Subject: Remote-controlled tracked carrier

Hello,

We supply equipment to fire services, quarries and groundworks contractors. Their crews still carry pumps, tools and bags by hand up banks where a barrow isn't safe. Please design a remote-controlled tracked transport carrier for them. We expect to sell 100 a year and want to buy at about €18,000 each.

It must carry 260 kg outdoors, at up to 40 °C, in rain and dust (IP64). Laden, it has to climb and come down a 30-degree bank, stay put there with the power off, cross 150 mm kerbs, and keep at least 120 mm under its belly when standing. On the level it should do 4.5 km/h, controlled from 150 m away. Our charging points are for 48 V, and a charge must last 1.2 hours at 2,880 W.

It travels in vans, so it may be no more than 1,500 mm long, 1,050 mm wide and 1,100 mm high, and no more than 500 kg empty, for the tail lift. If it dies on site, two people with hand tools must be able to make it towable.

Loose items 45 mm thick or more must stay on board. Heavier goods are strapped to our own M10 lifting eyes (DIN 580). Air lines and cables are led over the load in a bundle up to 120 mm thick, which can pull 50 N sideways; they must go in from above and then stay in. We also need a rain-tight place for 9 litres of dry absorbent, which crews fill and empty through a 40 mm hose.

We understand that you have a general engineering works with machining, sheet metal, welding and painting, and outside suppliers for castings, forgings, extrusions, mouldings, gears, springs, heat treatment and electronics.

Kind regards

**Design reasoning**

**What a 30-degree bank asks**

The bank sizes the drives. I work with 672 kg laden: 260 kg of load and some 412 kg of carrier. Along the slope that pulls 672 × 9.81 × sin 30° = 3.3 kN. The track's cords run 158 mm from the sprocket's axis, so holding takes 3.3 × 158 / 2, or about 260 N m a side. With rolling drag, I estimate 297 N m to climb.

Coming down, the same weight feeds energy back. At 25 degrees and 0.4 m/s that is 672 × 9.81 × sin 25° × 0.4 = 1.1 kW, which a full battery refuses.

**Getting two drives across the hull**

Both sprockets share one axis. The obvious layout is two straight gearmotors, end to end. The hull is 598 mm wide inside, so each side has 299 mm, less a 16 mm flange. Motor, brake and encoder take 190 + 55 + 30 = 275 mm. That leaves 8 mm for a gearbox, so the layout fails.

Each motor therefore lies lengthwise on a bought right-angle planetary gearbox, and rises 12 degrees to pass over the floor's ribs. A 3 kW motor gives 9.55 N m, and 32:1 at 93% makes that 284 N m. The driver's 100 A limit allows 398 N m. The gearbox is rated at 300 N m, with 480 N m peak. The brake on the motor's tail holds 9 × 32 = 288 N m with the power off.

Track pull must stay out of the gears. At the peak it is 2.5 kN of drive plus two runs at 2 kN, or 6.5 kN. Two 6208 bearings in a turned steel housing carry the 40 mm shaft. The outer one sees 6.5 × 101 / 53 = 12.4 kN, against a static rating of about 19 kN. The 12 × 8 × 80 key bears 98 MPa at peak torque.

**Short tracks and sprung wheels**

Wheels bolted rigidly to the frame would be cheaper, but one stone would then lift a whole side. So three double road wheels a side ride on two trailing arms and a front rocker, each with a coil-over damper. The rear damper's 45 mm stroke gives about the same at the wheel, as their levers are 151 and 155 mm.

The outer road wheels stand 621 mm apart. A longer base would be steadier on the bank, but would scrub more in a turn, and steering at 30 degrees already takes the whole peak torque.

The idler's axle stands 345 mm up, so that the track meets a kerb on a rising run. Its carrier slides in the rocker. A nut sets 2 kN in the track, and a die spring squeezed by 28 mm (28 × 76 = 2.1 kN) takes up slack.

**A steel hull at this price**

Aluminium would save mass, but 500 kg leaves room for steel, which is cheaper to buy and weld. One folded 4 mm plate makes the rear wall, floor, nose and front wall; two 6 mm sides close it. Arms and rockers are laser-cut cheeks welded to turned hubs, which are bored afterwards. Castings would need patterns and the same boring.

Sprockets are cut from 15 mm wear plate, which needs no hardening. Shafts, axles and wheel discs are turned. The road wheels take 1,200 tyres a year, which justifies a mould. Tracks, gearboxes, motors, dampers and battery are bought.

**Keeping rain out and heat moving**

The deck closes the hull on a 6 mm sponge squeezed to 4, and slopes 2.5 degrees, so that rain runs to the rear. The frame there stands 2 mm above the deck, so a shallow puddle stays. Each drive has an O-ring in the wall and a lip seal on a hardened ring, behind a labyrinth.

Each driver has a 500 W braking resistor on a 10 mm aluminium spreader, which leads the heat into the steel side. Two fans move air along the motors.

**Holding the load**

A cage of 25 mm tube carries level wires 30 mm apart. Two cross rails stand 8 mm off the deck, so that straps pass under them, and have four M10 threads for the eyes, two of them 25 mm apart.

The lines run under a hoop of 8 mm bar. A closed hoop would need them threaded through, so it is split. Its left half is hinged, and a draw bolt closes it. Turned out of its nut, the bolt tips over to the right, clear of the gap. The right leg stands in a sealed steel box, which holds the absorbent. A 50 N side pull, 213.5 mm above the box, gives 50 × 213.5 / 50.3 = 212 MPa in S355 bar; the weld's life under repeated pulls remains to be checked by a fatigue sum.

**Power and leads**

A 48 V, 90 Ah pack sits low at the front and balances the drives. Power runs through a 200 A fuse, an isolator and a contactor to the two drivers. The stop button opens the contactor and applies both brakes. The motors are fixed in the hull, so no lead crosses a moving joint. The antenna's tip stands just under the cage's top, clear of the steel hull.

**Building it and getting back in**

Housing, gearbox, motor and brake are joined on the bench, lowered into the hull and pushed out through the side. The track is laid round the loose sprocket and slid on with it, with the idler drawn back 40 mm and the outer wheel discs off.

For service, eight screws release deck and cage together. There is no hatch; I accept that for one plain seal. For towing, six screws free each sprocket, which then turns behind its 70 mm end washer. Two lugs on the nose take a rigid towbar, which is still to be designed, and two on the tail take a line from uphill.

**Check against the brief**

The second brake and the towbar asked for below aren't in the model that follows, and hold up its release.

- Volume, 100 a year: met by cutting, folding, turning and welding; the tyres alone need a mould.
- Price: not costed. Steel plate, no castings and bought drives serve it.
- Payload, 260 kg: drives sized for it; structure to be tested.
- 30-degree climb: 398 N m suffices straight up, but 297 N m is 5% over the motors' rating, so long climbs are limited by heat. Steering takes the whole peak; its drag must be measured, and drivers for more than 100 A fitted if that peak falls short. The tracks' grip on the bank is to be tested.
- 30-degree descent: missed nose first. A tilt sensor stops that at 25 degrees, because a hard stop would nearly lift the tail. Steeper banks are descended backward. Will the buyer's crews accept that?
- Holding with power off: missed on margin; 288 against 260 N m, where a holding brake should have half as much again. Each motor needs 1.5 × 260 / 32 = 12.2 N m or more, within the gearbox's peak. In a stop nose down, all of that would lift the tail, so what exceeds the present 9 must come from a second spring-applied brake, delayed until the carrier stands. Still to be worked out are its place on the motor's tail, under the electronics tray, and what keeps it released for that moment once the power is gone. The tracks' grip is to be tested here too.
- Kerb, 150 mm: to be tested.
- Belly, 120 mm: 140 as drawn, about 134 laden; to be tested. The track under the sprocket is lower, and touches the ground on the steepest climbs.
- Speed, 4.5 km/h: met; 3,000 rpm / 32 at 158 mm gives 5.6, limited to 5.4. With the pack near 39 V, some 4.5 is left: to be tested.
- Radio, 150 m: to be tested, with a hand transmitter yet to be chosen.
- 48 V, 1.2 h at 2,880 W: met; 3,456 Wh of 4,320. With 80 Ah the reserve would be gone once the pack had lost a tenth of its capacity; 90 Ah leaves 48 × 90 × 0.8 = 3,456 Wh with a fifth lost. At 400 Wh a litre and 200 Wh a kilo, the ternary cells take 11 of the case's 27 litres and 22 of the pack's 30 kg. Do the buyer's charging points stop at its 54.6 V?
- IP64 and 40 °C: to be tested. At 2,880 W the air inside nears 62 °C, and lithium cells usually stand 60; the pack's own temperature must be worked out first. On long descents the controller slows the carrier to spare the resistors.
- Size: met; 1,310 of 1,500 long, 953 of 1,050 over the tracks' bar ends, 972 of 1,100 over the hoop.
- Mass, 500 kg: met; rated 390 kg, though the parts may add up to some 412. Weigh the first one.
- Towing: met on the level, with twelve screws out and a rope; banks need the towbar too. On a bank, nothing brakes the freed carrier, and a rope couldn't hold it back. Before the screws come out, it is therefore held from uphill, by a line on the tail lugs or by the towbar on the nose. If one tail lug takes all 3.3 kN, the rear wall beside it sees 3,300 × 5 / (65 × 4² / 6) = 95 MPa.
- Loose items, 45 mm: met; the widest gap, between deck and wire, is 37 mm.
- M10 eyes: fit met for three at a time, with 18 mm for their 17 mm shanks; the close pair of threads has room for one eye only. The strap pull that rails and deck can take has yet to be calculated.
- Line bundle: met for size; the hoop opens about 150 mm for 120, with the draw bolt tipped clear. The bolt's head sweeps 12.3 mm round its trunnion, so the lug's slot reaches 13 mm below that axis. At 11.5 the head would catch, and the bolt would stay in the gap and leave about 80.
- Absorbent: volume met, with about 11 litres; the necks, 45.8 mm inside, pass the hose if 40 mm is its outside, which I must ask; rain-tightness to be tested.

design.py (build123d, millimetres) builds the pieces and their assembly, and ends with product, the parts list, where each made piece names the folder of its shop programs. Its other words: bodies: what moves as one, the first standing still; joins: how the copies of a body hold; joints: a tree, each at 0 in the pose drawn; stops: copies that meet at the end of a range; loops: pins that close a linkage; couples: gears, screws, belts and cables; rolls: how it runs on the floor; springs: their two ends; cables: drawn only; order: each copy with the way it comes from, and how far; show: about six seconds of the product at work; along: threaded on before the wire is fixed; carries: the load of its use; yearly: how many are made in a year; spec: the ratings, loads, sizes and flows of such a product; drives: what moves each axis; tools: tool points with their payload. Part 1 of 4:

FILE: design.py
"""Remote-controlled tracked transport carrier, 260 kg payload. y runs forward from the panel end."""
import math
from collections import defaultdict

from build123d import *


def polar(centre, radius, degrees):
    return centre[0] + radius * math.cos(math.radians(degrees)), centre[1] + radius * math.sin(math.radians(degrees))


def grid(a, b):
    return [(i * a, j * b) for i in (-1, 1) for j in (-1, 1)]


def ring_of(circle_d, count, start=0):
    return [polar((0, 0), circle_d / 2, start + 360 * k / count) for k in range(count)]


# ---------------------------------------------------------------- sizes
PITCH = {3: 0.5, 4: 0.7, 6: 1, 8: 1.25, 10: 1.5, 12: 1.75, 16: 2}  # ISO 261 coarse
CLEAR = {3: 3.4, 4: 4.5, 6: 6.6, 8: 9, 10: 11, 12: 13.5, 16: 17.5}  # ISO 273 medium
WELD_PLAY = 0.3  # a cut hole round a piece that is welded into it
# Seams in hull, deck and box run all round and are tight, also those of the blind nuts; thread lock seals the tapped holes in the hull's walls.

# Hull
HULL_W, HULL_L, GROUND, HULL_TOP = 610, 1155, 140, 508
PAN_T, PAN_R, NOSE, LIP = 4, 5, 45, 32  # plate, bend radius, chamfer under the nose, top flanges
SIDE_T = 6
WALL_X, INSIDE_X, FLOOR_Z = HULL_W / 2, HULL_W / 2 - SIDE_T, GROUND + PAN_T
PAN_LINE = [(LIP, HULL_TOP), (0, HULL_TOP), (0, GROUND), (HULL_L - NOSE, GROUND), (HULL_L, GROUND + NOSE),
            (HULL_L, HULL_TOP), (HULL_L - LIP, HULL_TOP)]
RIM_W, RIM_T, RIM_L = 40, 8, HULL_L - 2 * LIP - WELD_PLAY  # butt-welded to the flanges, and ground flush under the gasket
BULKHEAD_H, BULKHEAD_FLANGE, TRAY_NUT_BACK = 211, 45, 30
BULKHEAD_LINE = [(0, 0), (0, BULKHEAD_H), (-BULKHEAD_FLANGE, BULKHEAD_H)]
RIB_W, SNIPE = 64, 8
FAN, FAN_T, FAN_BORE, FAN_Z, FAN_HOLES, FAN_LEADS = 120, 25, 115, 80, grid(52.5, 52.5), 40  # on the rear bulkhead
# With the whole laden weight on one stone, the floor gives 4 under a gearbox's body, which clears it by 10; and 1 at a rib, which the
# motors clear by 12. Only the gearbox's flange comes nearer, 4, at the side wall, where the floor is stiff.
FLOOR_RIB, FLOOR_RIB_WALL, FLOOR_RIB_R, FLOOR_RIB_YS = 30, 3, 4.5, (320, 470)  # square tubes across the drives' bay
SPREADER, SPREADER_AT = (180, 310, 10), (293, 337)  # (y, z) inside each side wall, bedded in heat paste
SPREADER_HOLES = [(y, z) for y in (-75, 75) for z in (-140, 0, 140)]
RESISTOR, RESISTOR_FOOT, RESISTOR_HOLES = (80, 240, 40), (280, 3), grid(28, 130)  # upright on each spreader
RESISTOR_PINS = dict(dump=(105, 16), heat=(85, 10))  # height above its middle, diameter
TOW_LUG, TOW_T, TOW_HOLE, TOW_AT = [(0, 280), (55, 295), (78, 350), (78, 402), (0, 415)], 10, 22, (32, 322)  # from the front wall
TAIL_LUG, TAIL_AT = [(0, 280), (-28, 280), (-48, 300), (-48, 335), (-28, 355), (0, 355)], (-26, 318)  # from the rear wall, below the panel and no longer than the tracks
BUMPER_D, BUMPER_WALL, BUMPER_AT = 30, 3, (52, 375)  # between the tow lugs, ahead of all fittings
SOCKETS, ANTENNA, ISOLATOR = [(150, 425), (90, 425)], (0, 470), (235, 440)  # (x, z) on the front wall
BREAKERS, BUSHING_HOLE = dict(charge=(170, 475), outlet=(135, 475), control=(100, 475)), 12.5  # beside the isolator
BREAKER, BREAKER_POLE, ANTENNA_OUT, ANTENNA_TOP = (22, 30, 34), 8, 42, 925
ISOLATOR_FLANGE, ISOLATOR_CASE, ISOLATOR_HOLE, ISOLATOR_DEPTH, ISOLATOR_STUD = (72, 72, 11), 52, 57, 46, 15
ISOLATOR_SCREWS, SEAL_T, SEAL_GAP = grid(28, 28), 1, 0.8  # a flat seal, free and squeezed, under each fitting
GASKET_T, GASKET_GAP = 6, 4  # sponge under the deck and the battery's straps, free and squeezed

# Tracks
GAUGE, TRACK_W, TRACK_T, LINKS = 795, 150, 40, 42
BAND_T, TREAD_T, CORD = 24, 32, 18  # carcass, pad and steel cords, from the inner face
DRIVE_BAR = 15  # the steel bar of each link, on which the sprocket's teeth pull
HORN_IN, HORN_OUT, HORN_H = 10, 28, 20  # guide horns, from the middle of the track

# Wheels, as (y, z), inside the tracks
SPROCKET, SPROCKET_D, SPROCKET_ROOT, SPROCKET_BOSS, SPROCKET_T, TEETH, SPOKES = (128, 212), 310, 280, 136, 15, 14, 10
ROAD_D, TYRE_T, ROLLER_D, IDLER_D = 136, 8, 100, 170
ROAD_WHEELS = [(y, TRACK_T + ROAD_D / 2) for y in (343, 662, 964)]
APPROACH, IDLER, TOP_ROLLERS = (1078, 187), (1133, 345), [(390, 440), (808, 440)]
WHEEL_IN, WHEEL_SEAT, WHEEL_WEB, WHEEL_OUT = 30, 51, 53, 68  # a disc's faces, from the middle of the track; the spring passes between the tyres with 3 a side, its seat with 2
LABYRINTH, LABYRINTH_GAP = 4, 1  # each disc reaches over the end of its hub
AXLE_D, AXLE_COLLAR_D, AXLE_SHOULDER, AXLE_THREAD, AXLE_FLATS = 20, 26, 14.5, (10, 25), (17, 7)
AXLE_WASHER = (28, 10.5, 4)  # DIN 6340, thick and hardened, for it bridges the disc's bore
CIRCLIP_T, CIRCLIP_SLOT, HUB_OVER, HUB_SEAL_W, SLEEVE_D = 1.75, 1.85, 9.5, 7, 28  # DIN 472, the hub beyond its bearing, DIN 3760
SLEEVE_L = HUB_OVER + LABYRINTH_GAP
# bore, outside, width, inner ring of each ball bearing; its circlip's groove, its hub's ends and collar
WHEEL_SET = dict(d=AXLE_D, od=47, w=14, land=28.6, groove=49.5, hub=57, collar=60)
ROLLER_SET = dict(d=AXLE_D, od=42, w=12, land=27, groove=44.5, hub=52, collar=55)
DRIVE_SET = dict(d=40, od=80, w=18, land=52.8)
SEAT_OVER = 0.01  # the outer rings stand still, and slide into H7 seats
PIN_HOLE, PIN_CIRCLE, PIN_DEPTH, IDLER_WINDOW, IDLER_CIRCLE = 8, 42, 6, 30, 106  # six of each; the blind ones take a pin spanner

# Suspension, inside the tracks
FRAME_GAP, PLATE_T, FORK_GAP, SPACER_D, SPACER_BORE = 58, 6, 25.6, 32, 17
SPACER_SPIGOT, PILOT_HOLE, PILOT_DEPTH = 21, 21.5, 4.5  # each frame spacer passes through the inner plate into its stand-off
FRAME_OUT, FORK_OUT = FRAME_GAP / 2 + PLATE_T, FORK_GAP / 2 + PLATE_T
STAND_OFFS, STAND_OFF_D, STAND_OFF_SPIGOT = [(393, 247), (608, 312), (820, 247)], 45, 36
STAND_OFF_L, STAND_OFF_THREAD = GAUGE / 2 - FRAME_OUT - WALL_X, (16, 38)
ARM_L, ARM_SLOPES, ARM_EYE = 175, (28, 21), (27, 36)  # the eye lies along and across the arm from its wheel
ROCKER_PIVOT, ROCKER_EYE = (880, 237), (932, 352)
PIVOTS = [*(polar(w, ARM_L, a) for w, a in zip(ROAD_WHEELS, ARM_SLOPES)), ROCKER_PIVOT]
ARM_EYES = [*(polar(polar(w, ARM_EYE[0], a), ARM_EYE[1], a + 90) for w, a in zip(ROAD_WHEELS, ARM_SLOPES)), ROCKER_EYE]
SHOCK_L, SHOCK_LEANS, BUMP, REBOUND = 182, (98, 98, 180), 35, 10  # BUMP and REBOUND: the damper's stroke
FRAME_EYES = [polar(e, SHOCK_L, a) for e, a in zip(ARM_EYES, SHOCK_LEANS)]
EYE_D, EYE_BORE, EYE_PIN, EYE_W, ROD_EYE_W, SEAT_D, SEAT_PILOT, ADJUSTER_D = 22, 15, 12, 20, 25, 56, 35, 54
EYE_EDGE = 2  # so chamfered, the frame's eye is 27.2 over its corners, and passes the 28.4 core of the M30x1.5 collar
SPRING_TOP, SPRING_L = 24, 130  # the collar's face from the frame's eye, and the fitted length
EYE_HOLE, SHOCK_SLEEVE, SHOULDER_THREAD = EYE_PIN + 0.2, (20, 12.1), (10, 16)  # ISO 7379 shoulder screw 12 x 70
# Stiff springs (105 N/mm, 1150 N) carry the tail and the nose, a soft one (42 N/mm, 640 N) the middle; all stay seated at rebound.
# Set to 2 kN in the track, the hull clears 139 empty and 134 laden, and the track under the sprocket 29 and 20.
# Laden and 25 degrees nose down, the front dampers close 8 of their 35.
# At the bump stop the stiff wire sees 760 MPa, of the 900 that EN 13906-1 allows a preset spring.
STIFF_SPRING, SOFT_SPRING = dict(wire=9, outer=54, active_coils=7, free_length=141), dict(wire=7, outer=50, active_coils=7.25, free_length=145)
PIN_D, BUSH_D, PIVOT_TUBE_D, PIVOT_COLLAR_D, PIVOT_HALF = 25, 28, 37, 40, 26.5
KEEPER_L, KEEPER_T, KEEPER_ANGLES, KEEPER_SPIGOT = 30, 4, (25, 25, 187), 16
# The rear pivot lies far from the stand-offs, so a washer and bolt on its pin's inner end tie both plates against the wheel's side thrust.
PIN_END = FRAME_OUT + 0.3  # with room for the plates' coat
PIVOT_WASHER = (30, 10.5, 2.5)  # ISO 7093; it lies on the pin's end
WHEEL_BOSS, PIVOT_BOSS, EYE_BOSS = 38, 29, 15  # radii
SIDE_PLATE = [(915, 215), (915, 290), (775, 372), (738, 376), (700, 357), (346, 357), (328, 374), (298, 347), (314, 312),
              (362, 248), (386, 212), (482, 163), (512, 163), (598, 222), (680, 222), (802, 144), (845, 144)]
SIDE_WINDOWS = [[(806, 288), (748, 326), (711, 328), (738, 222), (780, 195), (802, 213), (785, 235), (785, 262)],
                [(692, 310), (636, 310), (648, 247), (708, 247)],
                [(576, 316), (553, 316), (575, 247), (614, 247), (603, 276), (583, 288)],
                [(526, 316), (500, 316), (500, 222), (520, 218), (549, 235)],
                [(472, 316), (452, 316), (424, 270), (422, 228), (472, 208)],
                [(420, 316), (356, 316), (376, 280), (402, 280)]]
BRACKET = [(416, 466), (364, 414), (485, 365), (715, 365), (834, 414), (782, 466), (705, 428), (495, 428)]
BRACKET_T, BRACKET_ARCH, POSTS, POST_D, POST_SPIGOT = 10, (640, 352), [(520, 396), (700, 396)], 36, 20
POST_L, POST_THREAD = GAUGE / 2 - BRACKET_T / 2 - WALL_X, (12, 26)

# Tensioner, measured from the idler along and across its slide, which lies in the line of the track's pull
# The nut is turned until the spring's seat lies on its stop, and on to 2 kN in the track; drive and brake then pull against that stop.
# Below 1.3 kN the spring pushes the idler out: with all arms at their bump stops it takes up the 21 of slack in 12, and leaves 0.8 kN.
# The nut draws the idler back by 40, to fit the track; outward the track itself stops it. The slots go on for 24, for the spring.
SLIDE_SLOPE, SLIDE_BACK, SLIDE_TAUT, SLIDE_OUT = 24, 40, 4, 24
GUIDES, GUIDE_D, GUIDE_L, GUIDE_FLANGE, GUIDE_BORE = [(-195, -48), (-105, -48)], 15, 7.8, (26, 3), 10.5  # bushes, bolted to both faces of the carrier
SLOT_W = GUIDE_D + 0.4
CARRIER_STOCK, CARRIER_T, CARRIER_BOSS, CARRIER_FACE = 25, 24, 52, -55  # milled to thickness; coated, it has 1.3 of play between the cheeks
CARRIER = [(-216, -28), (-216, -68), (-60, -68), (0, -45), (0, 22), (CARRIER_FACE, 22), (CARRIER_FACE, -28)]
SCREW_END, SCREW_L, SCREW_HOLE = -32, 180, 13
TAKE_UP_SPRING, TAKE_UP_L = (25, 12.5), 99  # ISO 10243, 127 free and 76 N/mm: 2130 N on the stop
SPRING_STOP, SPRING_SEAT = -137, (40, 8)  # the seat is wider than the fork, and lands on the edges of both cheeks
SPRING_FOOT, NUT_AT = SPRING_STOP - TAKE_UP_L, SPRING_STOP + SPRING_SEAT[1]
BLOCK_L, BLOCK_H, BLOCK_STOCK, BLOCK_SLOT = 20, 40, 28, (TAKE_UP_SPRING[0] + 0.6, 6)
NOTCH_TOP, NOTCH_FLOOR, CHEEK_END = 30, -24, -60  # the cheeks are open beside the nut, for a spanner from the side
TIE_BOLT, TIE_SPACER = (956, 295), (18, CLEAR[10], FORK_GAP - 0.2)  # (y, z); it ties the cheeks above the spring


def on_slide(along, beside=0):
    return polar(polar(IDLER, along, SLIDE_SLOPE), beside, SLIDE_SLOPE + 90)


NOTCH = [(SPRING_STOP, NOTCH_TOP), (SPRING_STOP, NOTCH_FLOOR), (CHEEK_END, NOTCH_FLOOR), (CHEEK_END, -72)]
ROCKER = [(868, 260), (915, 292), (917, 352), (940, 368), *(on_slide(*p) for p in NOTCH), (1102, 214), (988, 79)]
ROCKER_WEB = [(ROCKER_PIVOT, PIVOT_BOSS), (ROAD_WHEELS[2], WHEEL_BOSS)]  # it takes the wheel's side thrust past the slots to the pivot

# Drive, measured outward from the hull's side
DRIVE_BORE, DRIVE_CIRCLE, FLANGE_D, FLANGE_T, BARREL_D, HOUSING_L = 92, 114, 132, 16, 91, 69
DRIVE_TILT = 12  # each gearmotor rises so from its sprocket's axis, over the floor's ribs
FLANGE_FLAT, FLAT_ANGLES = 60, (-DRIVE_TILT, 180 + DRIVE_TILT)  # on either side one flat lies level, 8 above the floor and clear of its 4 mm weld
HOUSING_ANGLES = (0, -70, 70, -158, 158)  # from the motor
HOUSING_HOLES, WALL_HOLES = ([polar((0, 0), DRIVE_CIRCLE / 2, start + a) for a in HOUSING_ANGLES] for start in (90, DRIVE_TILT))
GEARBOX_HOLES, GEARBOX_SINK = ring_of(DRIVE_CIRCLE, 4, 45), (14, 9)
GEARBOX_FACE, GEARBOX_PILOT, GEARBOX_HOLLOW = -SIDE_T - FLANGE_T, 4, 93
SEAL_D, SEAL_W, SEAL_AT, SEAL_RING_D, SEAL_RING_L = 72, 8, 55, 60, 10  # DIN 3760, on a hardened stainless ring
HUB_STEP, HUB_STEP_D = SEAL_AT + SEAL_W + LABYRINTH_GAP, 80  # the housing reaches over this step, as a labyrinth packed with grease
DRIVE_BEARINGS = (GEARBOX_FACE + GEARBOX_PILOT + 0.2, 35)
BEARING_SPACER = (DRIVE_SET["od"] - 0.4, 70)
HOUSING_RING, REBATE_D, REBATE_DEPTH = (DRIVE_BORE, 3), 100, 2.3  # the flange squeezes this O-ring into a rebate in the hull's side
HUB_NOSE_D, HUB_START, HUB_FLANGE, HUB_PILOT, HUB_END, HUB_CIRCLE = 55, DRIVE_BEARINGS[1] + DRIVE_SET["w"], 70, 60, 139, 100
HUB_SEAT_D = HUB_NOSE_D + 0.04  # the ring is pressed on; sealant shuts that seat, and the keyway under the end washer
SPROCKET_AT, HUB_HOLES = GAUGE / 2 - SPROCKET_T / 2 - WALL_X, ring_of(HUB_CIRCLE, 6, 30)
SHAFT_TAIL, SHAFT_STEP, SHAFT_END, COLLAR_D, SHAFT_THREAD = GEARBOX_FACE - GEARBOX_HOLLOW + 3, GEARBOX_FACE + 2.5, HUB_END - 1, 48, (12, 28)
END_WASHER_D, END_WASHER_T = 70, 10  # with its six screws out, the sprocket runs free behind this washer, and a dead carrier can be towed
KEY_W, KEY_H, KEY_L, KEY_DEPTH, HUB_KEYWAY, KEYS_AT = 12, 8, 80, 5, 3.3, (-66, 95.5)  # DIN 6885 A; 98 MPa at the peak torque
RATIO, MOTOR_IN, MOTOR_FACE, MOTOR_L, BRAKE_L, ENCODER_L = 32, 141, 100, 190, 55, 30
MOTOR_HOLES, BRAKE_HOLES, ENCODER_HOLES = ring_of(145, 4, 45), ring_of(112, 3, 30), ring_of(70, 2)  # 130 frame motor flange
MOTOR_X = WALL_X + GEARBOX_FACE - MOTOR_IN
PHASES, MOTOR_PHASE_AT, MOTOR_HALL_AT, MOTOR_BOX_TOP, BRAKE_PLUG = (-30, 0, 30), 90, 60, 95, 46

# Battery and electronics
BATTERY, BATTERY_Y, SHEET_T, SHEET_R, BATTERY_PAD_T, TRAY_LIP = (440, 240, 255), 952, 2, 2, 5, 30
BATTERY_Z = FLOOR_Z + SHEET_T + BATTERY_PAD_T
BATTERY_POLES, HANDLE, HANDLE_BAR, HANDLE_X = dict(plus=(190, -100), minus=(25, -100)), (140, 50), 14, 130
BATTERY_TRAY_LINE = [(y * (BATTERY[1] / 2 + 4), z) for y, z in ((-1, TRAY_LIP), (-1, 0), (1, 0), (1, TRAY_LIP))]
STRAP_W, STRAP_YS, STRAP_NUT_X, WELD_NUT_H = 40, (BATTERY_Y - 60, BATTERY_Y + 60), 245, {6: 18, 8: 22}
STRAP_T, STRAP_R, STRAP_PAD_L = 3, 3, BATTERY[0] - 12  # the pad reaches the pack's rounded edges, where the legs hold the strap down
STRAP_H, STRAP_X = BATTERY_Z + BATTERY[2] + GASKET_GAP - FLOOR_Z - WELD_NUT_H[8], BATTERY[0] / 2 + 1
STRAP_LINE = [(-STRAP_NUT_X - 13, 0), (-STRAP_X, 0), (-STRAP_X, STRAP_H), (STRAP_X, STRAP_H), (STRAP_X, 0), (STRAP_NUT_X + 13, 0)]
BULKHEAD_YS = [y + PAN_T / 2 for y, _ in STAND_OFFS[1:]]
TRAY_W, TRAY_Y, TRAY_T, TRAY_NOTCH, TRAY_NUT_X = 500, (425, 822), 6, (80, 555), 235
TRAY_Z = FLOOR_Z + BULKHEAD_H + TRAY_T
TRAY_SCREWS = [(s * TRAY_NUT_X, y - TRAY_NUT_BACK) for y in BULKHEAD_YS for s in (-1, 1)]
UNIT_FOOT, UNIT_ROW = 5, 765  # the front row's screws stand behind the bulkhead's flange
# each unit on the tray: its places, foot, case, screw holes and terminals (x, y, diameter)
UNITS = {
    "Motor driver": dict(at=[(-MOTOR_X, 500), (MOTOR_X, 500)], foot=(190, 130), case=(160, 130, 48), holes=grid(88, 55),
                         pins=dict(u=(PHASES[0], -52, 14), v=(PHASES[1], -52, 14), w=(PHASES[2], -52, 14), hall=(0, -30, 12),
                                   encoder=(0, -12, 12), can=(0, 25, 12), link=(0, 8, 12), dump=(-25, 35, 12),
                                   heat=(25, 35, 10), plus=(50, 50, 16), minus=(-50, 50, 16))),
    "Fuse holder": dict(at=[(160, UNIT_ROW)], foot=(120, 45), case=(90, 45, 32), holes=[(-53, 0), (53, 0)],
                        pins=dict(a=(30, 0, 16), b=(-30, 0, 16))),
    "Contactor": dict(at=[(75, 665)], foot=(60, 88), case=(60, 60, 50), holes=[(0, -37), (0, 37)],
                      pins=dict(a=(18, -10, 16), b=(-6, -20, 16), c=(-19, -4, 16), coil=(0, 20, 10))),
    "Shunt": dict(at=[(10, UNIT_ROW)], foot=(120, 45), case=(90, 45, 26), holes=[(-53, 0), (53, 0)],
                  pins=dict(a=(15, 0, 16), b=(-10, -12, 16), c=(-32, -12, 16), control=(-38, 13, 8), outlet=(-27, 13, 8),
                            charge=(-16, 13, 8), sense=(-3, 15, 8))),
    "Converter 24 V": dict(at=[(-182, UNIT_ROW), (-98, UNIT_ROW)], foot=(80, 74), case=(54, 74, 32), holes=[(-34, 0), (34, 0)],
                           pins=dict(plus=(-18, 8, 8), minus=(18, 8, 8), link=(0, 26, 10), out=(-7, -24, 10), spare=(-20, 26, 10))),
    "Converter 12 V": dict(at=[(185, 675)], foot=(60, 100), case=(60, 74, 32), holes=[(0, -44), (0, 44)],
                           pins=dict(feed=(-10, 26, 10), out=(18, 26, 10))),
    "Radio receiver": dict(at=[(-25, 685)], foot=(28, 71), case=(28, 45, 16), holes=[(0, -29), (0, 29)],
                           pins=dict(signal=(0, -12, 9), antenna=(0, 12, 8))),
    "Tilt sensor": dict(at=[(170, 595)], foot=(70, 36), case=(44, 36, 22), holes=[(-29, 0), (29, 0)], pins=dict(can=(0, 0, 12))),
}
TERMINAL_H = 10
CLIP_X, CLIP_Y, CLIP_REACH, CLIP_W, CLIP_T = 245, 260, 24, 12, 2  # the panel's loom passes a P-clip on the left rim bar; from the middle of the hull
CLIP_BORES = {"Loom clip": 14, "Power clip": 21}
# The leads of the front wall go round the battery, in clips on the walls and under the rim bars, so that straps and pack lift straight out.
WALL_CLIP_XS, WALL_CLIP_Z, WALL_CLIP_OFF = (-70, -220), 440, WELD_NUT_H[6] + CLIP_T
BOARD_AT, BOARD, BOARD_HOLES, BOARD_HOLE, STANDOFF_D, STANDOFF_L = (-150, 655), (140, 90, 1.6), [*grid(64, 39), (0, -39), (0, 39)], 3.2, 4.2, 12
BOARD_Z = TRAY_Z - TRAY_T + STANDOFF_L
BOARD_PLUGS = dict(supply=(-45, 34), receiver=(20, 34), contactor=(46, 34), display=(-46, -34), stop=(-28, -34), can=(-12, -34),
                   left=(25, -34), right=(46, -34))
PLUG_H = 7

# Control panel, (x, z) from its middle
PANEL_AT, PANEL, PANEL_GAP, PANEL_SCREWS = (-190, 425), (170, 122, 8), 2, grid(78.5, 54.5)
SPONGE_T, PANEL_SPACER = 3, (8, 4.3)  # the screws clamp on spacer rings, which set the gasket's squeeze
PANEL_OPENING, SCREEN_X, SCREEN_W, RECESS, RECESS_DEPTH = (142, 96), -22, 100, 103, 4
METER, DISPLAY = (30, 40), (-21, 58)  # height of the middle, height
READOUT, READOUT_AT = (18, 7), (13, 2)  # the meter's window
BEZEL, CONTROL_HOLE, SWITCH_AT, STOP_AT, STOP_TRAVEL = 4, 22.3, (53, 28), (53, -23), 4  # IEC 60947-5-1 22 mm controls
KEY_NOTCH, CONTROL_RELIEF, CONTROL_WALL = (3.2, 24.1), 34, 4  # their key notch, and a wall within their 1 to 6
SCREEN_DEPTH, CONTROL_DEPTH, SCREEN_SEAL_T, SCREEN_GAP = 35, 48, 2, 1.4  # sponge under each bezel, free and squeezed
SCREEN_CLAMP_W, SCREEN_CLAMP_T, SCREEN_SCREWS, SCREEN_THREAD = 20, 1.5, [(-34, 0), (34, 0)], 8

# Deck and cage
CAGE_W, CAGE_L, CAGE_TOP, TUBE, BASE_H, TUBE_WALL, TUBE_R = 615, 1165, 940, 25, 30, 1.5, 2
MIDDLE_Y, CAGE_Z = HULL_L / 2, HULL_TOP + GASKET_GAP
RAIL_X, RAIL_Y = (CAGE_W - TUBE) / 2, (CAGE_L - TUBE) / 2
POST_YS, CAGE_POST_L = [MIDDLE_Y + k * RAIL_Y / 2 for k in (-1, 0, 1)], CAGE_TOP - TUBE - CAGE_Z - BASE_H
DECK_W, CAGE_INSIDE, DECK_T = CAGE_W - 2 * TUBE, CAGE_L - 2 * TUBE, 3
DECK_Y, DECK_Z, DECK_SLOPE = MIDDLE_Y - CAGE_INSIDE / 2, CAGE_Z + TUBE + DECK_T, 2.5  # the deck rises from this rear edge, and sheds its rain there
DECK_L, SKIRT_Z = CAGE_INSIDE + 0.8, CAGE_Z + 5  # skirts close the wedge between deck and base rails
BEARER_L, BEARER_YS = DECK_W - 2 * DECK_T, [MIDDLE_Y + k * 330 for k in (-1, 0, 1)]
WIRE_D, WIRE_R, WIRES, WIRE_PITCH, TOP_WIRE, WIRE_GAP = 3, 6, 12, 30, 886, 0.5
LOW_WIRES = {"Bottom cage wire": POST_YS[0] + 8, "Second cage wire": POST_YS[2] + 8}  # each ends on the last post before the deck rises to it
VENT_D, VENT_AT, RAIL_VENT = 4, 8, 100  # let air and water out of tubes that are welded shut
DECK_SCREW_X, DECK_SCREW_YS, DECK_SPACER_D = 269, [MIDDLE_Y + y for y in (-525, -230, 230, 525)], 18
DECK_SCREWS = [(s * DECK_SCREW_X, y) for s in (-1, 1) for y in DECK_SCREW_YS]
DECK_SPACERS = {"rear": (35, 45), "second": (48, 60), "third": (68, 80), "front": (81, 90)}  # lengths of each row's spacer and screw

# What stands on the deck is measured along it, and square to it, from its rear edge at (DECK_Y, DECK_Z)
BREATHERS = [(-233, 138), (-233, 1068)]

# Yellow fittings; their lengths along the deck
CROSS_LS, CROSS_W, FLAT_T, CROSS_YS, CROSS_SCREWS, RAIL_FOOT = dict(rear=500, front=540), 90, 10, (290, 730), (-170, 170), (40, 80, 8)
LASHING_HOLES = dict(rear=(-82,), front=(-116, -91, 63))  # tapped M10 for DIN 580 eyes; straps pass under the rails
RAIL_TOP = DECK_Z + RAIL_FOOT[2] + FLAT_T
BOX_X, BOX_Y, BOX_W, BOX_L, BOX_H, BOX_R = 153, 310, 170, 460, 150, 8
BOX_LINE = [(BOX_L / 2, 0), (BOX_L / 2, BOX_H), (-BOX_L / 2, BOX_H), (-BOX_L / 2, 0)]
BOX_FOOT, BOX_FOOT_Y, BOX_SCREWS = (208, 70, 20), 20 - BOX_L / 2, grid(94, 20)
BOX_TOE_L, BOX_TOE_Y, TOE_SCREWS = 50, BOX_L / 2 - 9, [(-65, 17), (65, 17)]  # under the far end, as wide as the box
BOX_TOP, BAFFLE_T, BAFFLE_H, BAFFLE_GRIP = DECK_Z + BOX_FOOT[2] + BOX_H, 4, 80, 40  # the hoop's right leg is welded so deep into a baffle
CAP_Y, CAP_D, CAP_H, CAP_THREAD, CAP_PITCH, CAP_GAP, NECK_D, NECK_SPIGOT, NECK_L = 135, 72, 9, 48, 2, 2, 70, 62, 14
CAP_DISH, CAP_BAR, CAP_DEPTH, CAP_CORNER, CAP_SHANK, CAP_RELIEF, CAP_RELIEF_D = 60, 8, 5, 4.5, 15, 4, 45  # thread and neck

# The hoop is a clamp of round bar, in one upright plane from the anchor block to the box's far end. Its left half is hinged in the anchor, and a draw
# bolt pulls it toward the right half through two trunnions: 21 tighter or 9 slacker, and the thread locks itself.
STRIP_X, STRIP_W, STRIP_YS = -210, 40, (280, 755)
STRIP_L, STRIP_TOP = STRIP_YS[1] - STRIP_YS[0], RAIL_TOP + FLAT_T
ANCHOR_AT, HOOP_SKEW, HOOP_HALF, HOOP_Z, HOOP_D = (STRIP_X, 325), 24, 203, 923.5, 8
HOOP_R, HOOP_SLOPE, HOOP_KNEE, HOOP_KNEE_R, HOOP_HOLE = 175, 18, 60, 20, HOOP_D + 0.25
HOOP_END = polar(ANCHOR_AT, 2 * HOOP_HALF, HOOP_SKEW)
# Turned out of the left trunnion, the bolt tips over to the right; its head sweeps 12.3 round the right one, and clears the slot's floor.
LUG_X, LUG, LUG_DROP, LUG_FLOOR, LUG_SLOTS, LUG_R = 42, (22, 36.5, 28), 19, 13, dict(left=11, right=19.5), 1
TRUNNION_D, TRUNNION_L, TRUNNION_PLAY, TRUNNION_FLATS, TRUNNION_CENTRE = 16, LUG[2], 0.25, (11, 19), (4, 3)
DRAW_D, DRAW_L, DRAW_Z, DRAW_PLAY, DRAW_TURNS = 10, 100, HOOP_Z + LUG_DROP, 0.2, (-6, 14)
HOOP_TAIL, TAIL_CAP, TAIL_CAP_WALL = 36, 32, 1.5  # the left half runs on under the bolt, in a rubber cap, and keeps the load off the thread
KNUCKLE_D, KNUCKLE_L, KNUCKLE_BORE, KNUCKLE_SEAT = 22, 25, EYE_PIN + 0.2, 7.5  # inside the anchor
ANCHOR, ANCHOR_SLOT, ANCHOR_PIN, ANCHOR_R = (28, 37.6, 30), (KNUCKLE_L + 0.8, 26), 16, 2  # its pin has the sizes of the shocks' pins
HOOP_FEET = {"left": STRIP_TOP + ANCHOR_PIN + KNUCKLE_SEAT, "right": BOX_TOP - SHEET_T - BAFFLE_GRIP}
SHOE, SHOE_AT, SHOE_SCREW = (72, 45, RAIL_TOP - DECK_Z), (-226, 625), -20  # the bracket under the strip's far part, short of the far rail

# A stay keeps the load off each side's wires. Its fork ends, DIN 71752 G 10 x 20, are screwed to length and locked.
CLAMP_Y, CLAMP_W, CLAMP_BAR, CLAMP_IN, CLAMP_EDGE, CLAMP_SLOT, CLAMP_TOP, CLAMP_GAP, CLAMP_R = 430, 30, (45, 40), 22, 3, 25.4, 24, 17.5, 2
CLAMP_PAD_W, CLAMP_AT = 18, (CLAMP_Y, CAGE_TOP - TUBE / 2)
STAY_X, STAY_D, STAY_TURN, STAY_STRAIGHT, STAY_LUG_H, STAY_GUSSET, GUSSET_AT = 260, 10, 56, 90, 20, (24, 26, 6), 20
CLAMP_SPACER = (16, 8.4, RAIL_X - CLAMP_IN - STAY_X - FLAT_T / 2)
LINK_BOSS, LINK_END, LINK_PIN, LINK_EYE, EYELET_D = 16, 11.5, (16, -35), (-6, 20), 10  # from the clamp's screw; the eye takes a strap's hook
FORK_W, FORK_SLOT, FORK_NOSE, FORK_REACH, FORK_NECK, FORK_PIN, FORK_THREAD, JAM_NUT = 20, (FLAT_T + 0.3, 20), 12, 40, (18, 15), 10, 14, (16, 5)
STRAND_D, STRAND_R, STRAND_LAP, STRAND_BOW, STRAND_BOW_R = 4, 20, 30, 16, 400  # a bow on the left stay, for the hooks of straps; on the right the box is in their way

LOW = (Align.CENTER, Align.CENTER, Align.MIN)


# ---------------------------------------------------------------- features
def disc(d, z0, z1, at=((0, 0),), mode=Mode.ADD):
    with Locations(*[(x, y, z0) for x, y in at]):
        Cylinder(d / 2, z1 - z0, align=LOW, mode=mode)


def bore(d, z0, z1, at=((0, 0),)):
    disc(d, z0, z1, at, Mode.SUBTRACT)


def block(w, l, z0, z1, at=((0, 0),), r=0, mode=Mode.ADD):
    for x, y in at:
        with BuildSketch(Plane.XY.offset(z0), mode=Mode.PRIVATE) as base:
            with Locations((x, y)):
                RectangleRounded(w, l, r) if r else Rectangle(w, l)
        extrude(base.sketch, z1 - z0, mode=mode)


def window(w, l, z0, z1, at=((0, 0),), r=0):
    block(w, l, z0, z1, at, r, Mode.SUBTRACT)


def blind_thread(d, depth, z, down=True):
    """A tapped hole on the axis, from the face at z; the drill goes three pitches further."""
    core, drilled = (d - PITCH[d]) / 2, depth + 3 * PITCH[d]
    with Locations(Location((0, 0, z), (180 * down, 0, 0))):
        disc(d, 0, depth, mode=Mode.SUBTRACT)
        disc(2 * core, depth, drilled, mode=Mode.SUBTRACT)
        with Locations((0, 0, drilled)):
            Cone(core, 0, core * math.tan(math.radians(20)), align=LOW, mode=Mode.SUBTRACT)


def rims(builder, *places):
    """The circular edges about the axis at each (diameter, z)."""
    return [e for e in builder.edges().filter_by(GeomType.CIRCLE) for d, z in places
            if abs(2 * e.radius - d) < 1e-3 and (e.arc_center - Vector(0, 0, z)).length < 1e-3]


def rounded(points, r):
    with BuildSketch(mode=Mode.PRIVATE) as outline:
        turn = sum(a[0] * b[1] - a[1] * b[0] for a, b in zip(points, [*points[1:], points[0]]))
        Polygon(*(points if turn > 0 else points[::-1]), align=None)
        if r:
            fillet(outline.vertices(), r)
    return outline.sketch


def inner_line(line, t):
    """The line that lies t to the left of a line of corners."""
    ways = [(Vector(*b) - Vector(*a)).normalized() for a, b in zip(line, line[1:])]
    lefts = [Vector(-w.Y, w.X) for w in (ways[0], *ways, ways[-1])]
    return [tuple(Vector(*p) + (a + b) * (t / (1 + a.dot(b))))[:2] for p, a, b in zip(line, lefts, lefts[1:])]


def folded(line, t, r, width):
    """Sheet of thickness t, to the left of a (y, z) line, with inside bend radius r."""
    other = inner_line(line, t)
    with BuildSketch(mode=Mode.PRIVATE) as section:
        add(rounded([*line, *other[::-1]], 0))
        for a, b, c, twin in zip(line, line[1:], line[2:], other[1:]):
            left = (Vector(*b) - Vector(*a)).cross(Vector(*c) - Vector(*b)).Z > 0
            for corner, radius in ((twin, r), (b, r + t)) if left else ((b, r), (twin, r + t)):
                fillet(section.vertices().sort_by_distance((*corner, 0))[0], radius)
    extrude(Plane.YZ.offset(-width / 2) * section.sketch, width, dir=(1, 0, 0))


def plate(outline, t, holes=()):
    """Flat plate with round holes, each (diameter, places)."""
    with BuildPart() as p:
        extrude(outline, t, dir=(0, 0, 1))
        for d, places in holes:
            bore(d, 0, t, places)
    return p.part


def sleeve(od, bore_d, length, edge=0):
    with BuildPart() as p:
        disc(od, 0, length)
        bore(bore_d, 0, length)
        if edge:
            chamfer(rims(p, (od, 0), (od, length)), edge)
    return p.part


# ---------------------------------------------------------------- hull
def make_hull_pan():
    """Rear wall, floor, nose and front wall in one bent plate."""
    with BuildPart() as p:
        folded(PAN_LINE, PAN_T, PAN_R, HULL_W)
        with BuildSketch(Plane.XZ):
            with Locations(PANEL_AT):
                RectangleRounded(*PANEL_OPENING, 5)
                with Locations(*PANEL_SCREWS):
                    Circle(4 / 2)
        extrude(amount=-PAN_T, mode=Mode.SUBTRACT)
        with BuildSketch(Plane.XZ.offset(-HULL_L)):
            with Locations(*SOCKETS):
                Circle(CONTROL_HOLE / 2)
            with Locations(ANTENNA, *BREAKERS.values()):
                Circle(BUSHING_HOLE / 2)
            with Locations(ISOLATOR):
                Circle(ISOLATOR_HOLE / 2)
                with Locations(*ISOLATOR_SCREWS):
                    Circle(4 / 2)
        extrude(amount=PAN_T, mode=Mode.SUBTRACT)
    return p.part


SPREADER_SCREWS = [(SPREADER_AT[0] + y, SPREADER_AT[1] + z) for y, z in SPREADER_HOLES]


def hull_side_plate():
    with BuildSketch() as s:
        add(rounded(inner_line(PAN_LINE, PAN_T)[1:-1], PAN_R + 1))
        with Locations((MIDDLE_Y, HULL_TOP - PAN_T)):
            Rectangle(RIM_L, 2 * PAN_T)
    drive = [(SPROCKET[0] + y, SPROCKET[1] + z) for y, z in WALL_HOLES]
    return plate(s.sketch, SIDE_T, [(DRIVE_BORE, [SPROCKET]), (CLEAR[10], drive), (STAND_OFF_SPIGOT + WELD_PLAY, STAND_OFFS), (CLEAR[12], POSTS),
                                    (6, SPREADER_SCREWS)])


def hull_side(rebate_from):
    """The O-ring's rebate lies in the inner face."""
    with BuildPart() as p:
        add(hull_side_plate())
        bore(REBATE_D, rebate_from, rebate_from + REBATE_DEPTH, [SPROCKET])
    return p.part


def make_left_hull_side():
    return hull_side(SIDE_T - REBATE_DEPTH)


def make_right_hull_side():
    return hull_side(0)


def make_tow_lug():
    return plate(rounded(TOW_LUG, 5), TOW_T, [(TOW_HOLE, [TOW_AT]), (BUMPER_D + WELD_PLAY, [BUMPER_AT])])


def make_tail_lug():
    """Takes a line from uphill, before a dead carrier's sprockets are freed."""
    return plate(rounded(TAIL_LUG, 5), TOW_T, [(TOW_HOLE, [TAIL_AT])])


def make_bumper():
    return sleeve(BUMPER_D, BUMPER_D - 2 * BUMPER_WALL, 2 * INSIDE_X)


def make_battery_bulkhead():
    """Cross member between two stand-offs; its flange carries the electronics, and its web screens the battery from the heat."""
    with BuildPart() as p:
        folded(BULKHEAD_LINE, PAN_T, PAN_R, 2 * INSIDE_X)
        bore(8.75, BULKHEAD_H - PAN_T, BULKHEAD_H, [(s * TRAY_NUT_X, -TRAY_NUT_BACK) for s in (-1, 1)])  # M6 clinch nuts
    return p.part


FANS = [(-MOTOR_X, FAN_Z), (MOTOR_X, FAN_Z)]


def make_bulkhead():
    """The rear cross member has a fan in line with each motor, and a window between them for their air."""
    with BuildPart() as p:
        add(make_battery_bulkhead())
        with BuildSketch(Plane.XZ):
            with Locations((0, 100)):
                RectangleRounded(100, 80, 25)
            with Locations(*FANS):
                Circle(FAN_BORE / 2)
                with Locations(*FAN_HOLES):
                    Circle(4 / 2)
        extrude(amount=PAN_T, mode=Mode.SUBTRACT)
    return p.part


def make_side_rib():
    h = HULL_TOP - RIM_T - FLOOR_Z
    return plate(rounded([(0, SNIPE), (SNIPE, 0), (RIB_W, 0), (RIB_W, 150), (RIM_W - 4, h), (SNIPE, h), (0, h - SNIPE)], 0), SIDE_T)


def make_floor_rib():
    """Welded to the floor and to both sides; it has one vent."""
    inside = FLOOR_RIB - 2 * FLOOR_RIB_WALL
    with BuildPart() as p:
        with BuildSketch(Plane.YZ):
            RectangleRounded(FLOOR_RIB, FLOOR_RIB, FLOOR_RIB_R)
            RectangleRounded(inside, inside, FLOOR_RIB_R - FLOOR_RIB_WALL, mode=Mode.SUBTRACT)
        extrude(amount=INSIDE_X, both=True)
        bore(VENT_D, 0, FLOOR_RIB)
    return p.part


def make_heat_spreader():
    """Leads a braking resistor's heat into the hull's side."""
    return plate(RectangleRounded(*SPREADER[:2], 5), SPREADER[2], [(CLEAR[6], SPREADER_HOLES), (6, RESISTOR_HOLES)])


RIM_HOLES = [(x - INSIDE_X + RIM_W / 2, y - MIDDLE_Y) for x, y in DECK_SCREWS if x > 0]
CLIP_HOLE = (CLIP_X + CLIP_REACH - INSIDE_X + RIM_W / 2, CLIP_Y)


def make_rim_bar():
    with BuildPart() as p:
        block(RIM_W, RIM_L, -RIM_T / 2, RIM_T / 2)
        bore(8, -RIM_T / 2, RIM_T / 2, RIM_HOLES)
        bore(6, -RIM_T / 2, RIM_T / 2, [CLIP_HOLE])
    return p.part


def make_stand_off():
    with BuildPart() as p:
        disc(STAND_OFF_D, 0, STAND_OFF_L)
        disc(STAND_OFF_SPIGOT, -SIDE_T, 0)
        chamfer(rims(p, (STAND_OFF_D, STAND_OFF_L), (STAND_OFF_SPIGOT, -SIDE_T)), 1)
        blind_thread(*STAND_OFF_THREAD, STAND_OFF_L)
        bore(PILOT_HOLE, STAND_OFF_L - PILOT_DEPTH, STAND_OFF_L)
    return p.part


def make_battery_tray():
    with BuildPart() as p:
        folded(BATTERY_TRAY_LINE, SHEET_T, SHEET_R, BATTERY[0])
    return p.part


def make_battery_pad():
    with BuildPart() as p:
        block(BATTERY[0], BATTERY[1] - 4, 0, BATTERY_PAD_T, r=10)
    return p.part


def make_battery_strap():
    with BuildPart() as p:
        folded(STRAP_LINE, STRAP_T, STRAP_R, STRAP_W)
        bore(CLEAR[8], 0, STRAP_T, [(0, -STRAP_NUT_X), (0, STRAP_NUT_X)])
    return p.part


def make_strap_pad():
    with BuildPart() as p:
        block(STRAP_W, STRAP_PAD_L, -GASKET_T, 0, r=3)
    return p.part


UNIT_SCREWS = [(x + a, y + b) for u in UNITS.values() for x, y in u["at"] for a, b in u["holes"]]
BOARD_POSTS = [(BOARD_AT[0] + a, BOARD_AT[1] + b) for a, b in BOARD_HOLES]


def make_electronics_tray():
    """Heat plate for the drivers; the brake and encoder leads rise through its notch."""
    a, (notch, notch_y), (rear, front) = TRAY_W / 2, TRAY_NOTCH, TRAY_Y
    outline = rounded([(-a, rear), (-notch / 2, rear), (-notch / 2, notch_y), (notch / 2, notch_y), (notch / 2, rear), (a, rear), (a, front), (-a, front)], 10)
    return plate(outline, TRAY_T, [(CLEAR[6], TRAY_SCREWS), (4, UNIT_SCREWS), (STANDOFF_D, BOARD_POSTS)])


def make_control_board():
    with BuildPart() as p:
        block(*BOARD[:2], 0, BOARD[2])
        bore(BOARD_HOLE, 0, BOARD[2], BOARD_HOLES)
    return p.part


SCREEN_CUTS = [(SCREEN_W - 2 * BEZEL, h - 2 * BEZEL, (SCREEN_X, z)) for z, h in (METER, DISPLAY)]
SCREEN_R, RECESS_R, PANEL_R, PANEL_EDGE = 3.5, 3.5, 4, 1
NOTCH_REACH = KEY_NOTCH[1] - CONTROL_HOLE / 2


def panel_plate():
    w, h, t = PANEL
    with BuildPart() as p:
        block(w, h, -t, 0, r=PANEL_R)
        for a, b, at in SCREEN_CUTS:
            window(a, b, -t, 0, [at], SCREEN_R)
        bore(CONTROL_HOLE, -t, 0, [SWITCH_AT, STOP_AT])
    return p.part


def make_panel():
    t = PANEL[2]
    with BuildPart() as p:
        add(panel_plate())
        chamfer(p.faces().sort_by(Axis.Z)[-1].outer_wire().edges(), PANEL_EDGE)
        window(RECESS, RECESS, -RECESS_DEPTH, 0, [(SCREEN_X, 0)], RECESS_R)
        bore(CONTROL_RELIEF, -t, -CONTROL_WALL, [SWITCH_AT, STOP_AT])
        window(NOTCH_REACH, KEY_NOTCH[0], -t, 0, [(x + NOTCH_REACH / 2, z) for x, z in (SWITCH_AT, STOP_AT)])
        bore(CLEAR[4], -t, 0, PANEL_SCREWS)
    return p.part


def make_panel_gasket():
    with BuildSketch() as s:
        RectangleRounded(PANEL[0] - 1, PANEL[1] - 1, PANEL_R)
        RectangleRounded(*PANEL_OPENING, 5, mode=Mode.SUBTRACT)
    return plate(s.sketch, SPONGE_T, [(PANEL_SPACER[0], PANEL_SCREWS)])  # squeezed to PANEL_GAP


# ---------------------------------------------------------------- suspension
KEEPER_SCREWS = [polar(p, KEEPER_L, a) for p, a in zip(PIVOTS, KEEPER_ANGLES)]


def make_side_plate():
    with BuildSketch() as s:
        add(rounded(SIDE_PLATE, 10))
        for corners in SIDE_WINDOWS:
            add(rounded(corners, 6), mode=Mode.SUBTRACT)
    return plate(s.sketch, PLATE_T, [(SPACER_SPIGOT + 0.3, STAND_OFFS), (PIN_D + 0.2, PIVOTS), (EYE_HOLE, FRAME_EYES), (6, KEEPER_SCREWS)])

def make_frame_spacer():
    near, far = 0.5 - PLATE_T - PILOT_DEPTH, FRAME_GAP + PLATE_T - 1
    with BuildPart() as p:
        disc(SPACER_D, 0, FRAME_GAP)
        disc(SPACER_SPIGOT, near, far)
        bore(SPACER_BORE, near, far)
        chamfer(rims(p, (SPACER_SPIGOT, near), (SPACER_SPIGOT, far)), 0.8)
    return p.part


def wrapped(circles):
    """Straight runs round a loop of (centre, radius), anticlockwise: the outward angle of the run that leaves each circle."""
    return [math.degrees(math.atan2(b[1] - a[1], b[0] - a[0]) - math.acos((r - s) / math.dist(a, b)))
            for (a, r), (b, s) in zip(circles, [*circles[1:], circles[0]])]


def loop_round(circles, more=0):
    """The face inside a taut band round those circles, each made larger by more."""
    angles = wrapped(circles)
    with BuildSketch(mode=Mode.PRIVATE) as s:
        with BuildLine():
            for k, (centre, r) in enumerate(circles):
                come, go, (after, r2) = angles[k - 1], angles[k], circles[(k + 1) % len(circles)]
                CenterArc(centre, r + more, come, (go - come) % 360)
                Line(polar(centre, r + more, go), polar(after, r2 + more, go))
        make_face()
    return s.sketch


def make_arm_plate():
    """One cheek of a swing arm, with the wheel at the origin."""
    outline = loop_round([((0, 0), WHEEL_BOSS), ((ARM_L, 0), PIVOT_BOSS), (ARM_EYE, EYE_BOSS)])
    return plate(outline, PLATE_T, [(WHEEL_SET["hub"] + WELD_PLAY, [(0, 0)]), (PIVOT_TUBE_D + WELD_PLAY, [(ARM_L, 0)]), (EYE_HOLE, [ARM_EYE])])


def make_rocker_plate():
    """One cheek of the front rocker, which carries a road wheel and the idler's slide; it cradles the approach roller's hub, clear of the horns."""
    with BuildSketch() as s:
        add(rounded(ROCKER, 6))
        add(loop_round(ROCKER_WEB))
        with Locations(ROCKER_EYE):
            Circle(EYE_BOSS)
        with Locations(*[on_slide(along + (SLIDE_OUT - SLIDE_BACK) / 2, beside) for along, beside in GUIDES]):
            SlotOverall(SLIDE_BACK + SLIDE_OUT + GUIDE_D, SLOT_W, rotation=SLIDE_SLOPE, mode=Mode.SUBTRACT)
    return plate(s.sketch, PLATE_T, [(WHEEL_SET["hub"] + WELD_PLAY, [ROAD_WHEELS[2]]), (ROLLER_SET["hub"] + WELD_PLAY, [APPROACH]),
                                     (PIVOT_TUBE_D + WELD_PLAY, [ROCKER_PIVOT]), (EYE_HOLE, [ROCKER_EYE]), (CLEAR[10], [TIE_BOLT])])


def make_tension_block():
    """Milled to the fork's width, which it sets. The spring stands in its slot, and the rod passes when the idler is drawn back."""
    width, depth = BLOCK_SLOT
    with BuildPart() as p:
        block(FORK_GAP, BLOCK_H, depth - BLOCK_L, depth)
        window(FORK_GAP, width, 0, depth)
        bore(SCREW_HOLE, depth - BLOCK_L, 0)
    return p.part


def make_spring_seat():
    return sleeve(SPRING_SEAT[0], SCREW_HOLE, SPRING_SEAT[1])


def make_guide_bush():
    """Runs greased in a cheek's slot; its flange keeps the fork from spreading."""
    flange, t = GUIDE_FLANGE
    with BuildPart() as p:
        disc(GUIDE_D, 0, GUIDE_L)
        disc(flange, GUIDE_L, GUIDE_L + t)
        bore(GUIDE_BORE, 0, GUIDE_L + t)
        chamfer(rims(p, (GUIDE_D, 0), (flange, GUIDE_L), (flange, GUIDE_L + t)), 0.4)
    return p.part


def make_tie_spacer():
    return sleeve(*TIE_SPACER, 0.5)


CARRIER_BORE = WHEEL_SET["collar"] + WELD_PLAY


def carrier_plate(t):
    with BuildPart() as p:
        with BuildSketch():
            add(rounded(CARRIER, 6))
            Circle(CARRIER_BOSS)
        extrude(amount=t / 2, both=True)
        bore(CARRIER_BORE, -t / 2, t / 2)
    return p.part


def make_idler_carrier():
    """The idler at the origin; the tail runs under the spring, and carries the guide bushes."""
    with BuildPart() as p:
        add(carrier_plate(CARRIER_T))
        bore(GUIDE_BORE, -CARRIER_T / 2, CARRIER_T / 2, GUIDES)
        with Locations((CARRIER_FACE / 2, 0, 0)):
            Cylinder(12 / 2, -CARRIER_FACE, rotation=(0, 90, 0), mode=Mode.SUBTRACT)
    return p.part


def make_roller_bracket():
    """Each end cradles a hub, and leaves the track's horns room to slide over it."""
    with BuildSketch() as s:
        add(rounded(BRACKET, 4))
        with Locations(BRACKET_ARCH):
            Circle(33, mode=Mode.SUBTRACT)
    return plate(s.sketch, BRACKET_T, [(ROLLER_SET["collar"] + WELD_PLAY, TOP_ROLLERS), (POST_SPIGOT + WELD_PLAY, POSTS)])


def make_bracket_post():
    with BuildPart() as p:
        disc(POST_D, 0, POST_L)
        disc(POST_SPIGOT, POST_L, POST_L + BRACKET_T)
        chamfer(rims(p, (POST_D, 0), (POST_SPIGOT, POST_L + BRACKET_T)), 1)
        blind_thread(*POST_THREAD, 0, down=False)
    return p.part


def make_pivot_tube():
    with BuildPart() as p:
        disc(PIVOT_TUBE_D, -PIVOT_HALF, PIVOT_HALF)
        disc(PIVOT_COLLAR_D, -FORK_GAP / 2, FORK_GAP / 2)  # the cheeks are welded against it
        bore(BUSH_D, -PIVOT_HALF, PIVOT_HALF)
        chamfer(rims(p, *((d, s * PIVOT_HALF) for d in (PIVOT_TUBE_D, BUSH_D) for s in (-1, 1))), 0.7)
    return p.part


def make_pivot_pin():
    """All six are alike, and take a washer and bolt at the inner end."""
    d = PIN_D - 0.05
    with BuildPart() as p:
        disc(d, -PIN_END, FRAME_OUT)
        disc(KEEPER_SPIGOT, FRAME_OUT, FRAME_OUT + KEEPER_T)
        chamfer(rims(p, (d, -PIN_END), (KEEPER_SPIGOT, FRAME_OUT + KEEPER_T)), 1)
        blind_thread(*AXLE_THREAD, -PIN_END, down=False)
    return p.part


def make_pin_keeper():
    return plate(loop_round([((0, 0), 17), ((KEEPER_L, 0), 9)]), KEEPER_T, [(KEEPER_SPIGOT + WELD_PLAY, [(0, 0)]), (CLEAR[6], [(KEEPER_L, 0)])])


CLIP_GROOVE, CLIP_SLOT = 9, 1.15  # for a DIN 6799 9 clip
PIN_GRIP = 2 * FORK_OUT + 1.6  # room for the plates' scatter and the coat


def make_shock_pin():
    d, grip = EYE_PIN - 0.05, PIN_GRIP
    with BuildPart() as p:
        disc(18, 0, 3)
        disc(d, -grip, 0)
        disc(CLIP_GROOVE, -grip - CLIP_SLOT, -grip)
        disc(d, -grip - 4.5, -grip - CLIP_SLOT)
        chamfer(rims(p, (18, 3), (d, -grip - 4.5)), 0.8)
    return p.part


def make_shock_spacer():
    """One is pressed into each side of a damper's eye; they run on the shoulder screw, and keep the damper in its middle."""
    spigot, near, far = EYE_BORE + 0.04, 0.5 - EYE_W / 2, (FRAME_GAP - EYE_W) / 2 - 0.4
    with BuildPart() as p:
        disc(SHOCK_SLEEVE[0], 0, far)
        disc(spigot, near, 0)
        bore(SHOCK_SLEEVE[1], near, far)
        chamfer(rims(p, (SHOCK_SLEEVE[0], far), (SHOCK_SLEEVE[1], far), (spigot, near)), 0.5)
    return p.part


def coil(spring):
    return sleeve(spring["outer"], spring["outer"] - 2 * spring["wire"], SPRING_L)


def make_shock_spring():
    return coil(SOFT_SPRING)


def make_stiff_shock_spring():
    return coil(STIFF_SPRING)


def bearing_face(size):
    return AXLE_SHOULDER + size["w"]


def hub_half(size):
    return bearing_face(size) + HUB_OVER


def hub(size):
    """Welded in with the cheeks against its collar, then bored through: each end takes a bearing, a circlip and a lip seal."""
    face, half, seat = bearing_face(size), hub_half(size), size["od"] + SEAT_OVER
    with BuildPart() as p:
        disc(size["hub"], -half, half)
        disc(size["collar"], -FORK_GAP / 2, FORK_GAP / 2)
        bore(seat, -half, half)
        bore(size["groove"], face, face + CIRCLIP_SLOT)
        bore(size["groove"], -face - CIRCLIP_SLOT, -face)
        chamfer(rims(p, *((d, s * half) for d in (size["hub"], seat) for s in (-1, 1))), 0.8)
    return p.part


def make_wheel_hub():
    return hub(WHEEL_SET)


def make_roller_hub():
    return hub(ROLLER_SET)


AXLE_HALF, AXLE_SEAT, AXLE_END, AXLE_SEAT_TO = WHEEL_SEAT - 0.5, AXLE_D + 0.006, AXLE_D - 0.04, bearing_face(WHEEL_SET) - 0.5


def make_wheel_axle():
    """Live axle of every wheel: a k5 seat each side of its collar, a slip fit for sleeve and disc, and spanner flats at the outer end."""
    seat, end, (flats, flat_l) = AXLE_SEAT / 2, AXLE_END / 2, AXLE_FLATS
    with BuildPart() as p:
        with BuildSketch(Plane.XZ):
            half = [(0, AXLE_HALF), (end - 0.8, AXLE_HALF), (end, AXLE_HALF - 0.8), (end, AXLE_SEAT_TO + 0.4), (seat, AXLE_SEAT_TO),
                    (seat, AXLE_SHOULDER), (AXLE_COLLAR_D / 2, AXLE_SHOULDER)]
            Polygon(*[(r, -z) for r, z in half], *half[::-1], align=None)
        revolve(axis=Axis.Z)
        blind_thread(*AXLE_THREAD, AXLE_HALF)
        blind_thread(*AXLE_THREAD, -AXLE_HALF, down=False)
        window(AXLE_D, AXLE_D, AXLE_HALF - flat_l, AXLE_HALF, [(0, s * (flats + AXLE_D) / 2) for s in (-1, 1)])
    return p.part


def make_seal_sleeve():
    """Clamped between a bearing's inner ring and a disc; the lip seal runs on it."""
    return sleeve(SLEEVE_D, AXLE_D + 0.05, SLEEVE_L, 0.8)


def wheel_disc(od, size, centre_d, windows=False):
    """Half of a double wheel, dished on both sides and closed over its hub."""
    dish, web, floor = od - 16, hub_half(size) - LABYRINTH, hub_half(size) + LABYRINTH_GAP
    with BuildPart() as p:
        disc(od, WHEEL_IN, WHEEL_OUT)
        bore(dish, WHEEL_IN, web)
        bore(size["hub"] + 2 * LABYRINTH_GAP, web, floor)
        bore(AXLE_D, floor, WHEEL_SEAT)
        bore(centre_d, WHEEL_SEAT, WHEEL_WEB)
        bore(dish, WHEEL_WEB, WHEEL_OUT)
        chamfer(rims(p, *((d, z) for d in (od, dish) for z in (WHEEL_IN, WHEEL_OUT))), 1.5)
        chamfer(rims(p, (AXLE_D, floor)), 0.6)
        bore(PIN_HOLE, WHEEL_SEAT - PIN_DEPTH, WHEEL_SEAT, ring_of(PIN_CIRCLE, 6))
        if windows:
            bore(IDLER_WINDOW, web, WHEEL_WEB, ring_of(IDLER_CIRCLE, 6))
    return p.part


def make_road_wheel():
    return wheel_disc(ROAD_D - 2 * TYRE_T - 0.1, WHEEL_SET, 68)


def make_tyre():
    with BuildPart() as p:
        disc(ROAD_D, WHEEL_IN, WHEEL_OUT)
        bore(ROAD_D - 2 * TYRE_T, WHEEL_IN, WHEEL_OUT)
        fillet(rims(p, (ROAD_D, WHEEL_IN), (ROAD_D, WHEEL_OUT)), 3)
    return p.part


def make_roller():
    return wheel_disc(ROLLER_D, ROLLER_SET, 54)


def make_idler():
    return wheel_disc(IDLER_D, WHEEL_SET, 64, windows=True)


# ---------------------------------------------------------------- drive
def make_bearing_housing():
    """Its flange lies inside the hull. The gearbox stands on the flange's turned face, with its pilot in the bearings' own bore."""
    spigot, seat, mouth = DRIVE_BORE - 0.1, DRIVE_SET["od"] + SEAT_OVER, HUB_STEP_D + 2 * LABYRINTH_GAP
    with BuildPart() as p:
        disc(FLANGE_D, GEARBOX_FACE, -SIDE_T)
        disc(spigot, -SIDE_T, 1)
        with Locations((0, 0, 1)):
            Cone(spigot / 2, BARREL_D / 2, 2, align=LOW)  # leads into the hull's side
        disc(BARREL_D, 3, HOUSING_L)
        bore(seat, GEARBOX_FACE, HUB_START)
        bore(SEAL_D, HUB_START, SEAL_AT + SEAL_W)
        bore(mouth, SEAL_AT + SEAL_W, HOUSING_L)
        chamfer(rims(p, (seat, GEARBOX_FACE), (FLANGE_D, GEARBOX_FACE), (FLANGE_D, -SIDE_T), (BARREL_D, HOUSING_L), (mouth, HOUSING_L),
                     (SEAL_D, SEAL_AT + SEAL_W)), 0.8)
        for angle in FLAT_ANGLES:
            split(bisect_by=Plane((*polar((0, 0), FLANGE_FLAT, angle), 0), z_dir=(*polar((0, 0), -1, angle), 0)))
        bore(10, GEARBOX_FACE, -SIDE_T, HOUSING_HOLES)
        bore(CLEAR[8], GEARBOX_FACE, -SIDE_T, GEARBOX_HOLES)
        bore(GEARBOX_SINK[0], -SIDE_T - GEARBOX_SINK[1], -SIDE_T, GEARBOX_HOLES)
    return p.part


KEY_SEATS = [Plane((0, DRIVE_SET["d"] / 2 - KEY_DEPTH, at), x_dir=(0, 0, 1), z_dir=(0, 1, 0)) for at in KEYS_AT]
KEYWAY_TO = DRIVE_SET["d"] / 2 + HUB_KEYWAY
SHAFT_SEAT, SHAFT_NOSE = DRIVE_SET["d"] + 0.01, DRIVE_SET["d"] - 0.02  # k5, and g6 at both ends
SHAFT_COLLAR, SHAFT_NOSE_AT = (DRIVE_BEARINGS[0] + DRIVE_SET["w"], DRIVE_BEARINGS[1]), HUB_START - 0.5
